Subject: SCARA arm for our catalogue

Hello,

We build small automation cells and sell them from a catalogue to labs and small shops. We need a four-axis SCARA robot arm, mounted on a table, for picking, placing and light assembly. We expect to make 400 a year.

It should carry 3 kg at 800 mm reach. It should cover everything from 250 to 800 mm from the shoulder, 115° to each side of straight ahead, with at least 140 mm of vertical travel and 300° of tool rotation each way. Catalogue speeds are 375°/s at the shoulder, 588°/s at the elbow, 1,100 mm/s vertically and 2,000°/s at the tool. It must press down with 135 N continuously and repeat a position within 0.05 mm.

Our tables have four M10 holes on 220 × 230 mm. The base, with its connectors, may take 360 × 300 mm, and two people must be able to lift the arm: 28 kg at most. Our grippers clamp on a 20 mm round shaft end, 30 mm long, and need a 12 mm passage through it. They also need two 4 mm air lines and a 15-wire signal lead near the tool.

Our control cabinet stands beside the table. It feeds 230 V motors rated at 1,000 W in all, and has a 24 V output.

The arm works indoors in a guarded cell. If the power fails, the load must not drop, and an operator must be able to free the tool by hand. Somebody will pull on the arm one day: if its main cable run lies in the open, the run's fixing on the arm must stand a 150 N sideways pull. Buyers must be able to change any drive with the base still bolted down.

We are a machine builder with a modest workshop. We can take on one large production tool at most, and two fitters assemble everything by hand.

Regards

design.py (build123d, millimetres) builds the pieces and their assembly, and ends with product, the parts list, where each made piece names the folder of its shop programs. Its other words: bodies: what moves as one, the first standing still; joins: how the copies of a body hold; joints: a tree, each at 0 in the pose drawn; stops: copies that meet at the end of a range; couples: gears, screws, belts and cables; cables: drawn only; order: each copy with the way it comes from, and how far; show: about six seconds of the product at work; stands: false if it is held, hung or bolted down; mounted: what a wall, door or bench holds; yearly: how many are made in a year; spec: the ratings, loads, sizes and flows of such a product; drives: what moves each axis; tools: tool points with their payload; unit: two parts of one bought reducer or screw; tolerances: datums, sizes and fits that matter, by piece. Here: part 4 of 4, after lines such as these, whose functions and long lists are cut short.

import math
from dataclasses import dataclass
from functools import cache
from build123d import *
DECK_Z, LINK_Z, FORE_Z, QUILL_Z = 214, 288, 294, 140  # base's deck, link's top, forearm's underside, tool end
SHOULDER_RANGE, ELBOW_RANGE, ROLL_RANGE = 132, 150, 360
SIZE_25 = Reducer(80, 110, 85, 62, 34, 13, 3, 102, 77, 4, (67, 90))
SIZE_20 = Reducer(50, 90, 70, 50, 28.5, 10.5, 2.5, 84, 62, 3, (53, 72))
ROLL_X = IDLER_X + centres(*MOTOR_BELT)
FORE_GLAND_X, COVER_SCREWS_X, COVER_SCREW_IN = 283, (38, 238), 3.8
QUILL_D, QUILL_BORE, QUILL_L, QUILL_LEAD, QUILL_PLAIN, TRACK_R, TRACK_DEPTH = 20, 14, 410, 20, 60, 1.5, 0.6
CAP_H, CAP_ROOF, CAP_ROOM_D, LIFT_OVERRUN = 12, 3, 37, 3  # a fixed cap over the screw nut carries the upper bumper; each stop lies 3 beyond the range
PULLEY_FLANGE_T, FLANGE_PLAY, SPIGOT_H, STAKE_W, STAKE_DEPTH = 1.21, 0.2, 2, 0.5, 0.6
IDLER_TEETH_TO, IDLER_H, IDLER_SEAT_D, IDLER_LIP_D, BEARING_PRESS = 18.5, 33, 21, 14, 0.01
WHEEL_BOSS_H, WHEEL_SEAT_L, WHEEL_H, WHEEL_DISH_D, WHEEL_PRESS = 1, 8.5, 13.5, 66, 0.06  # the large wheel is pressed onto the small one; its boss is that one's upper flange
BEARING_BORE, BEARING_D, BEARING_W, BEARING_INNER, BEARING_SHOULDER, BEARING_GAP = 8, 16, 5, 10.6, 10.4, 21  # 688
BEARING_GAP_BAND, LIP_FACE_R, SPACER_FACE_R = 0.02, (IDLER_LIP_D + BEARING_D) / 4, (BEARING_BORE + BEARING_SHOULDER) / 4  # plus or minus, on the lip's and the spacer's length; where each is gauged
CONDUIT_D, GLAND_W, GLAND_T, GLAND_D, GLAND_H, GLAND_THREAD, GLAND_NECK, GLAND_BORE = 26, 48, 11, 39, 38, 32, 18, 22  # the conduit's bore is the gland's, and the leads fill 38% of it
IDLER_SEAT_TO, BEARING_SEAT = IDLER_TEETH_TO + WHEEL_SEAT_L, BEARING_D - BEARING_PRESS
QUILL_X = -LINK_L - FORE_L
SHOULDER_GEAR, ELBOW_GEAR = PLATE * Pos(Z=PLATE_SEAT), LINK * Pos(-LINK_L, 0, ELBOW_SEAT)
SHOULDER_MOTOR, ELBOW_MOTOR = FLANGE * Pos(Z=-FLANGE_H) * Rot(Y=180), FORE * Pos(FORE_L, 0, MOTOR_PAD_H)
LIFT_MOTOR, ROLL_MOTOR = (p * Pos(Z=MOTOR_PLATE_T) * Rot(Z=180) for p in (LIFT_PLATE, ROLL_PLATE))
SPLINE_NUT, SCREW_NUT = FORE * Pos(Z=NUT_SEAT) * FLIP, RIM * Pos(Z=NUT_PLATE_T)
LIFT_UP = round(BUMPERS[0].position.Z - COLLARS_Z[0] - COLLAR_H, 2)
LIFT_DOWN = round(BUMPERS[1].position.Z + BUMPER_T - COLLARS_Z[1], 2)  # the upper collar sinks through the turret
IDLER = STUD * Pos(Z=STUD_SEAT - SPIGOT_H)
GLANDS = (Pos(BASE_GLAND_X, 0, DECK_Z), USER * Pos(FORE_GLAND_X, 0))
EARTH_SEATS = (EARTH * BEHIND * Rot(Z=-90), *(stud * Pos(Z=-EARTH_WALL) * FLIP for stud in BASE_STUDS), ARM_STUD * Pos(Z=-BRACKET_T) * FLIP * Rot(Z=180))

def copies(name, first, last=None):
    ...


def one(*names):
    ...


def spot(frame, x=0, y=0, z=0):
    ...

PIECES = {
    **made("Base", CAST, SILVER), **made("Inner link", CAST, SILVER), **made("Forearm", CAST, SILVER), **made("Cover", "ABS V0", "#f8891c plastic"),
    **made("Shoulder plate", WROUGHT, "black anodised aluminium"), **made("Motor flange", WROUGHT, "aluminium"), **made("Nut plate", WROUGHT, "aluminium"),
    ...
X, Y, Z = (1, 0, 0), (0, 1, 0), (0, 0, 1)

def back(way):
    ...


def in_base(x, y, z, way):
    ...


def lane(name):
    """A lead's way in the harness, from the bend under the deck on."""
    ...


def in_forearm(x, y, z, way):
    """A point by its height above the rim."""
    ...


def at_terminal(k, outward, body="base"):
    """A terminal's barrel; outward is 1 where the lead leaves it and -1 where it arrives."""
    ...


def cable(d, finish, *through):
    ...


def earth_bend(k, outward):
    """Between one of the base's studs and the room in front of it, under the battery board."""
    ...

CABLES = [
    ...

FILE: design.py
    cable(2.5, "yellow rubber", *earth_bend(1, 1), in_base(110, 20, 90, Z), *lane("earth"), in_forearm(FORE_GLAND_X - 20, -28, 95, (-0.4, -0.3, -0.9)),
          in_forearm(ROLL_X + 8, -44, 24, back(Z)), at_terminal(4, -1, "forearm")),
]


# ---- Order of assembly
# The endless belts are not threaded: each is looped over its pulleys while the plate behind it is loose
def put(names, way=None, travel=40, **more):
    return {"put": [names] if isinstance(names, str) else names, **({"from": list(way), "travel": travel} if way else {}), **more}


def group(name, *its_steps):
    return {"group": name, "steps": list(its_steps)}


def gear(joint):
    return one(*(f"{joint} {part}" for part in ("circular spline", "bearing inner ring", "bearing outer ring", "flexspline")))


def motor(joint):
    return one(f"{joint} motor", f"{joint} rotor", f"{joint} encoder")


def floating_generator(joint):
    return one(f"{joint} wave generator", f"{joint} Oldham disc", f"{joint} Oldham hub")


def generator_steps(joint, k, way):
    return [put(f"Generator hub-{k}", way), put(floating_generator(joint), way), put(f"Generator washer-{k}", way),
            put(copies("Generator screw", 4 * k - 3, 4 * k), way), put(f"Shaft end screw-{k}", way)]


def flanged(wheel, flange):
    return group(wheel.lower(), put(f"{wheel}-1"), put(flange, back(Z), 10))


def earth_stud(k, way):
    return [put(name, way, 20) for name in (f"Earth nut-{k}", f"Earth terminal-{k}", f"Earth nut-{k + len(EARTH_SEATS)}")]


def belt_drive(joint, k):
    return group(f"{joint.lower()} drive", put(motor(joint) + one(f"{joint} brake")), put(f"Motor plate-{k}", back(Z)), put(copies("Small motor screw", 2 * k - 1, 2 * k), Z, 130), put(f"{joint} motor pulley-1", back(Z)),
                 put(f"Pulley set screw-{2 * k - 1}", back(X), 12), put(f"Pulley set screw-{2 * k}", back(Y), 12))


ORDER = [
    put("Base-1"), put(copies("Base earth screw", 3), X), *(step for k in (2, 3, 4) for step in earth_stud(k, back(X))),
    group("plate", put("Shoulder plate-1"), put("Plate pin-1", Z)),
    group("shoulder gear", put(gear("Shoulder")), put("Shoulder spline O-ring-1", back(Z)), put("Shoulder brim O-ring-1", Z)),
    group("flange", put("Motor flange-1"), put("Flange O-ring-1", in_place="opened"), put("Motor O-ring-1", back(Z))),
    group("shoulder drive", put(motor("Shoulder")), put("@flange", Z), put(copies("Large motor screw", 4), back(Z), 140), put("Motor key-1", back(X), 10), *generator_steps("Shoulder", 1, Z)),
    # Link, reducer, plate and motor are built on the bench, and lift off as one while the base stays on its table: their ten screws and the stop block are taken out through the base's window
    group("link", put("Inner link-1"), put(copies("Buffer", 2), back(Z)), put(copies("Elbow buffer", 2), Z), put("@shoulder gear", back(Z), 70), put(copies("Shoulder output screw", 12), back(Z), 60),
          put("@plate", back(Z)), put(copies("Shoulder spline screw", 16), back(Z)), put("@shoulder drive", back(Z), 60), put(copies("Motor flange screw", 4), back(Z), 150)),
    put("@link", Z, 170), put(copies("Shoulder plate screw", 8), back(Z), 240), put("Stop block-1", path=[[0, 0, -95], [160, 0, 0]]), put(copies("Stop block screw", 2), back(Z), 240),
    group("elbow gear", put(gear("Elbow")), put("Elbow spline O-ring-1", back(Z)), put("Elbow brim O-ring-1", Z)),
    group("nose", put("Nose boss-1"), put("Nose ring-1", back(Z)), put("Quill bumper-1", back(Z))),
    flanged("Roll pulley", "Large pulley flange-1"), flanged("Idler wheel", "Large pulley flange-2"), flanged("Lift pulley", "Lift pulley flange-1"), flanged("Idler pulley", "Small pulley flange-1"),
    group("idler cluster", put("@idler pulley"), put("@idler wheel", Z), put(["Idler bearing inner ring-2", "Idler bearing outer ring-2"], Z), put("Idler spacer-1", back(Z)),
          put(one("Idler bearing inner ring", "Idler bearing outer ring"), back(Z))),
    group("idler", put("Idler plate-1"), put("Idler stud-1", Z), put("@idler cluster", Z), put("Idler washer-1", Z), put("Idler screw-1", Z, 50)),
    belt_drive("Roll", 1), belt_drive("Lift", 2),
    group("quill", put(one("Quill", "Screw nut", "Screw nut bearing")), put("Nut plate-1", back(Z), 260), put("Stop cap-1", Z, 180), put(copies("Nut flange screw", 6), Z), put("@lift pulley", back(Z), 240),
          put(copies("Pulley screw", 7, 12), back(Z)), put("Quill bumper-2", Z, 170)),
    group("elbow drive", put(motor("Elbow")), put("Motor key-2", X, 10)),
    group("forearm", put("Forearm-1"), put("@elbow gear", back(Z)), put(copies("Elbow output screw", 12), back(Z)), put("Stop dog-1", back(Z)), put(copies("Stop dog screw", 2), back(Z)),
          put(one("Spline nut", "Spline nut bearing"), back(Z)), put("@nose", back(Z)), put(copies("Nose screw", 6), back(Z)), put("@roll pulley", Z, 80), put(copies("Pulley screw", 6), Z, 80),
          put("@idler", Z, 90), put("Roll belt-1", in_place="threaded"), put(copies("Washer", 4), Z, 80), put(copies("Idler plate screw", 4), Z, 90),
          put("@roll drive", Z, 70), put("Roll motor belt-1", in_place="threaded"), put(copies("Washer", 5, 8), Z), put(copies("Motor plate screw", 4), Z), put(copies("Tension screw", 2), X, 20),
          put("@quill", Z, 260), put("@lift drive", Z, 60), put("Lift belt-1", in_place="threaded"), put(copies("Nut plate screw", 3), Z), put(copies("Washer", 9, 12), Z), put(copies("Motor plate screw", 5, 8), Z),
          put(copies("Tension screw", 3, 4), X, 20),  # their key passes over the low heads of the roll plate's screws
          put("Stop collar-1", back(Z), 70), put("Stop collar-2", Z, 50), put(copies("Collar circlip", 2), in_place="opened"), put("Collar screw-1", X), put("Collar screw-2", back(X)),
          # The wave generator is oval, and enters the flexspline only at its toothed rim: at the elbow it goes onto the mounted motor from below, before the forearm is set on the link
          put("@elbow drive", Z, 90), put(copies("Large motor screw", 5, 8), Z, 140), *generator_steps("Elbow", 2, back(Z))),
    put("@forearm", Z, 60), put(copies("Elbow spline screw", 16), back(Z), 60), put("Link cover-1", back(Z)), put(copies("Link cover screw", 4), back(Z)),
    group("user panel", put("User panel-1"), put(copies("Standoff", 5, 8), X), put("Brake board-1", back(X)), put(copies("Board screw", 5, 8), back(X)), put(copies("Grommet", 2), X, 10),
          put("Brake release button-1", X), put("Button nut-1", back(X), 25), put(["User socket-2", "Signal lamp-1", "Air union-3", "Air union-4"], Z),
          put(["User socket nut-2", "Lamp nut-1", "Air union nut-3", "Air union nut-4"], back(Z), 25)),
    group("earthed bracket", put("Cable bracket-2"), put("Earth screw-2", back(Z), 20), *earth_stud(5, Z)),
    put("Cable bracket-1", Z, 100), put("@earthed bracket", Z, 100), put(copies("Bracket screw", 4), Z), put("@user panel", path=[[0, 0, 3], [4, 0, 0], [0, 0, 180]]), put(copies("Bracket screw", 5, 6), Z),
    *(step for k in (1, 2) for step in (group(f"gland {k}", put(f"Conduit gland-{k}"), put(f"Gland insert-{k}", back(Z), 15)), put(f"@gland {k}", Z))),
    put("Gland nut-1", path=[[0, 0, -60], [70, 0, 0]]), put("Gland nut-2", path=[[0, 0, -22], [-55, 0, 0], [0, 100, 0]]),
    put(copies("Motor lead plug", 4) + one("Brake lead plug"), X, 110),
    group("base panel", put("Base panel-1"), put(copies("Standoff", 4), X), put(one("Power socket", "Signal socket", "User socket", "Earth screw") + copies("Air union", 2), X),
          put(copies("Socket nut", 2) + one("User socket nut") + copies("Air union nut", 2), back(X)), *earth_stud(1, back(X)),
          put("Battery board-1", back(X)), put(copies("Board screw", 4), back(X))),
    put("@base panel", X, 150), put(copies("Base panel screw", 6), X), put("Base cover-1", back(Z)), put(copies("Base cover screw", 4), back(Z)),
    group("cover", put("Cover-1"), put("Turret tube-1", Z)), put("@cover", Z, 230), put(copies("Cover screw", 4), Z, 180),  # dry, with a long key, down the cover's channels
]


def hinge(name, on, moves, frame, **more):
    return {"name": name, "type": "hinge", "on": on, "moves": moves, "at": spot(frame), "axis": list(Z), **more}


def generator(joint, k):
    hub = [f"{name}-{k}" for name in ("Motor key", "Generator hub", "Generator washer", "Shaft end screw")]
    return one(f"{joint} rotor") + floating_generator(joint) + hub + copies("Generator screw", 4 * k - 3, 4 * k)


product = {
    "name": "Four-axis SCARA robot, 800 mm, 3 kg",
    "yearly": 400,
    "pieces": PIECES,
    "bodies": {
        "base": ["Base-1"],
        "shoulder rotor": generator("Shoulder", 1),
        "inner link": one("Inner link", "Shoulder bearing outer ring", "Shoulder flexspline", "Shoulder brim O-ring", "Elbow circular spline", "Elbow bearing inner ring", "Elbow spline O-ring", "Link cover")
        + copies("Buffer", 2) + copies("Elbow buffer", 2) + copies("Shoulder output screw", 12) + copies("Elbow spline screw", 16) + copies("Link cover screw", 4),
        "elbow rotor": generator("Elbow", 2),
        "forearm": one("Forearm", "Elbow bearing outer ring", "Elbow flexspline", "Elbow brim O-ring", "Elbow motor", "Elbow encoder", "Spline nut bearing", "Screw nut bearing", "Nose boss", "Nose ring", "Stop cap", "Stop dog",
                       "Idler plate", "Idler stud", "Idler spacer", "Idler washer", "Idler screw", "Roll motor", "Roll brake", "Roll encoder", "Lift motor", "Lift brake", "Lift encoder", "Roll belt", "Roll motor belt", "Lift belt",
                       "Nut plate", "User panel", "Brake board", "Brake release button", "Button nut", "Signal lamp", "Lamp nut", "Cover", "Turret tube")
        + ["User socket-2", "User socket nut-2", "Conduit gland-2", "Gland insert-2", "Gland nut-2", "Earth screw-2", "Earth nut-5", "Earth nut-10", "Earth terminal-5"]
        + [c for span in (("Elbow output screw", 12), ("Large motor screw", 5, 8), ("Nose screw", 6), ("Idler bearing inner ring", 2), ("Washer", 12), ("Idler plate screw", 4), ("Motor plate screw", 8), ("Motor plate", 2),
                          ("Tension screw", 4), ("Small motor screw", 4), ("Nut plate screw", 3), ("Nut flange screw", 6), ("Cable bracket", 2), ("Bracket screw", 6), ("Stop dog screw", 2), ("Quill bumper", 2), ("Standoff", 5, 8), ("Board screw", 5, 8),
                          ("Air union", 3, 4), ("Air union nut", 3, 4), ("Grommet", 2), ("Cover screw", 4)) for c in copies(*span)],
        "spline nut": one("Spline nut", "Roll pulley", "Large pulley flange") + copies("Pulley screw", 6),
        "quill": ["Quill-1"] + copies("Stop collar", 2) + copies("Collar screw", 2) + copies("Collar circlip", 2),
        "screw nut": one("Screw nut", "Lift pulley", "Lift pulley flange") + copies("Pulley screw", 7, 12),
        "idler": one("Idler pulley", "Idler wheel", "Small pulley flange") + ["Large pulley flange-2"] + copies("Idler bearing outer ring", 2),
        "roll rotor": one("Roll rotor", "Roll motor pulley") + copies("Pulley set screw", 2),
        "lift rotor": one("Lift rotor", "Lift motor pulley") + copies("Pulley set screw", 3, 4),
    },
    "joins": [["Plate pin-1", "Shoulder plate-1", "glue"],  # retaining compound; the pin slides into the deck
              *([b, "Inner link-1", "glue"] for b in copies("Buffer", 2) + copies("Elbow buffer", 2)),
              *([f"Stop collar-{k}", "Quill-1", "clamp"] for k in (1, 2)), *([c, "Quill-1", "snap"] for c in copies("Collar circlip", 2)),
              *([f"Idler bearing outer ring-{k}", "Idler pulley-1", "press"] for k in (1, 2)), ["Idler wheel-1", "Idler pulley-1", "press"],
              ["Roll pulley-1", "Large pulley flange-1", "stake"], ["Idler wheel-1", "Large pulley flange-2", "stake"],
              ["Lift pulley-1", "Lift pulley flange-1", "stake"], ["Idler pulley-1", "Small pulley flange-1", "stake"],
              ["Quill bumper-1", "Nose ring-1", "glue"], ["Quill bumper-2", "Stop cap-1", "glue"], ["Turret tube-1", "Cover-1", "glue"],
              *([s, "Base panel-1", "press"] for s in copies("Standoff", 4)), *([s, "User panel-1", "press"] for s in copies("Standoff", 5, 8)),
              *([f"Gland insert-{k}", f"Conduit gland-{k}", "press"] for k in (1, 2)), *([g, "User panel-1", "snap"] for g in copies("Grommet", 2))],
    # The controller keeps the quill's axis out of a lane 300 wide behind the shoulder, in which lie the base's corners, the plugs, the air lines and their leads:
    #   with the shoulder at 75, 90, 110 and 132 degrees, it holds the elbow within 147, 135, 110 and 73 on that side
    "joints": [
        hinge("shoulder", "base", "inner link", SHOULDER_GEAR, range=[-SHOULDER_RANGE, SHOULDER_RANGE]),
        hinge("elbow", "inner link", "forearm", ELBOW_GEAR, range=[-ELBOW_RANGE, ELBOW_RANGE]),
        hinge("roll", "forearm", "spline nut", SPLINE_NUT, range=[-ROLL_RANGE, ROLL_RANGE]),
        {"name": "lift", "type": "slide", "on": "spline nut", "moves": "quill", "at": spot(SPLINE_NUT), "axis": list(Z), "range": [LIFT_DOWN + LIFT_OVERRUN, LIFT_UP - LIFT_OVERRUN]},
        hinge("shoulder rotor", "base", "shoulder rotor", SHOULDER_MOTOR), hinge("elbow rotor", "forearm", "elbow rotor", ELBOW_MOTOR),
        hinge("screw nut", "forearm", "screw nut", SCREW_NUT), hinge("lift rotor", "forearm", "lift rotor", LIFT_MOTOR),
        hinge("idler", "forearm", "idler", IDLER), hinge("roll rotor", "forearm", "roll rotor", ROLL_MOTOR),
    ],
    "stops": [{"joint": "lift", "at": LIFT_UP, "between": ["Stop collar-1", "Quill bumper-1"]}, {"joint": "lift", "at": LIFT_DOWN, "between": ["Stop collar-2", "Quill bumper-2"]}],
    "couples": [
        {"follows": "shoulder rotor", "drive": "shoulder", "ratio": -SIZE_25.ratio, "between": one("Shoulder wave generator", "Shoulder flexspline"), "unit": True},
        {"follows": "elbow rotor", "drive": "elbow", "ratio": -SIZE_20.ratio - 1, "between": one("Elbow wave generator", "Elbow circular spline"), "unit": True},
        {"follows": "screw nut", "drive": "lift", "ratio": -360 / QUILL_LEAD, "between": one("Screw nut", "Quill"), "unit": True},  # it also turns once with each turn of the roll
        {"follows": "lift rotor", "drive": "screw nut", "between": one("Lift motor pulley", "Lift pulley"), "belt": "Lift belt-1"},
        {"follows": "idler", "drive": "roll", "between": one("Idler pulley", "Roll pulley"), "belt": "Roll belt-1"},
        {"follows": "roll rotor", "drive": "idler", "between": one("Roll motor pulley", "Idler wheel"), "belt": "Roll motor belt-1"},
    ],
    "drives": [
        {"joint": "shoulder", "by": one("Shoulder motor", "Shoulder rotor"), "rated": 76, "peak": 178, "speed": 375, "brake": False},
        {"joint": "elbow", "by": one("Elbow motor", "Elbow rotor"), "rated": 33, "peak": 73, "speed": 588, "brake": False},
        {"joint": "lift", "by": one("Lift motor", "Lift rotor"), "rated": 135, "peak": 400, "speed": 1100, "brake": True, "with": "roll"},
        {"joint": "roll", "by": one("Roll motor", "Roll rotor"), "rated": 3.4, "peak": 5, "speed": 2000, "brake": True},  # the drive limits its peak to the roll belt's working pull of 135 N
    ],
    "tolerances": {  # the idler's wheel drives by its press fit; the lip and the spacer between its bearings match within the bearings' end play
        "Idler pulley": {"general": "ISO 2768-mK", "datums": [[LIP_FACE_R, 0, SPIGOT_H + BEARING_W], [BEARING_SEAT / 2, 0, SPIGOT_H + BEARING_W / 2]],
                         "features": [{"at": [(IDLER_SEAT_D + WHEEL_PRESS) / 2, 0, IDLER_SEAT_TO - WHEEL_SEAT_L / 2], "size": "h7"}, {"at": [LIP_FACE_R, 0, IDLER_H - BEARING_W], "place": BEARING_GAP_BAND}]},
        "Idler wheel": {"general": "ISO 2768-mK", "features": [{"at": [IDLER_SEAT_D / 2, 0, WHEEL_SEAT_L / 2], "size": "H7"}]},
        "Idler spacer": {"general": "ISO 2768-mK", "datums": [[SPACER_FACE_R, 0, 0]], "features": [{"at": [SPACER_FACE_R, 0, BEARING_GAP], "place": BEARING_GAP_BAND}]},
    },
    "tools": [{"on": "Quill-1", "at": [QUILL_X, 0, QUILL_Z], "payload_kg": 3}],
    "cables": CABLES,
    "order": ORDER,
    "show": [
        {"move": {"shoulder": 35, "elbow": 55, "lift": 40, "roll": 90}, "seconds": 1.1}, {"move": {"lift": -112}, "seconds": 0.5}, {"move": {"lift": 40}, "seconds": 0.5},
        {"move": {"shoulder": -60, "elbow": -100, "roll": -270}, "seconds": 1.7}, {"move": {"lift": -112}, "seconds": 0.5}, {"move": {"lift": 40}, "seconds": 0.5},
        {"move": {"shoulder": 0, "elbow": 0, "lift": 0, "roll": 0}, "seconds": 1.2},
    ],
    "stands": False,
    "mounted": ["Base-1"],
    "spec": {"grams": 23000, "volts": 230, "watts": 1000,
             "loads": [{"on": "Quill-1", "newtons": 30, "way": [0, 0, -1], "at": [QUILL_X, 0, QUILL_Z]}, {"on": "Quill-1", "newtons": 135, "way": [0, 0, 1], "at": [QUILL_X, 0, QUILL_Z]},
                       {"on": "Conduit gland-2", "newtons": 150, "way": [0, 1, 0], "at": spot(GLANDS[1], z=GLAND_H)}]},
}
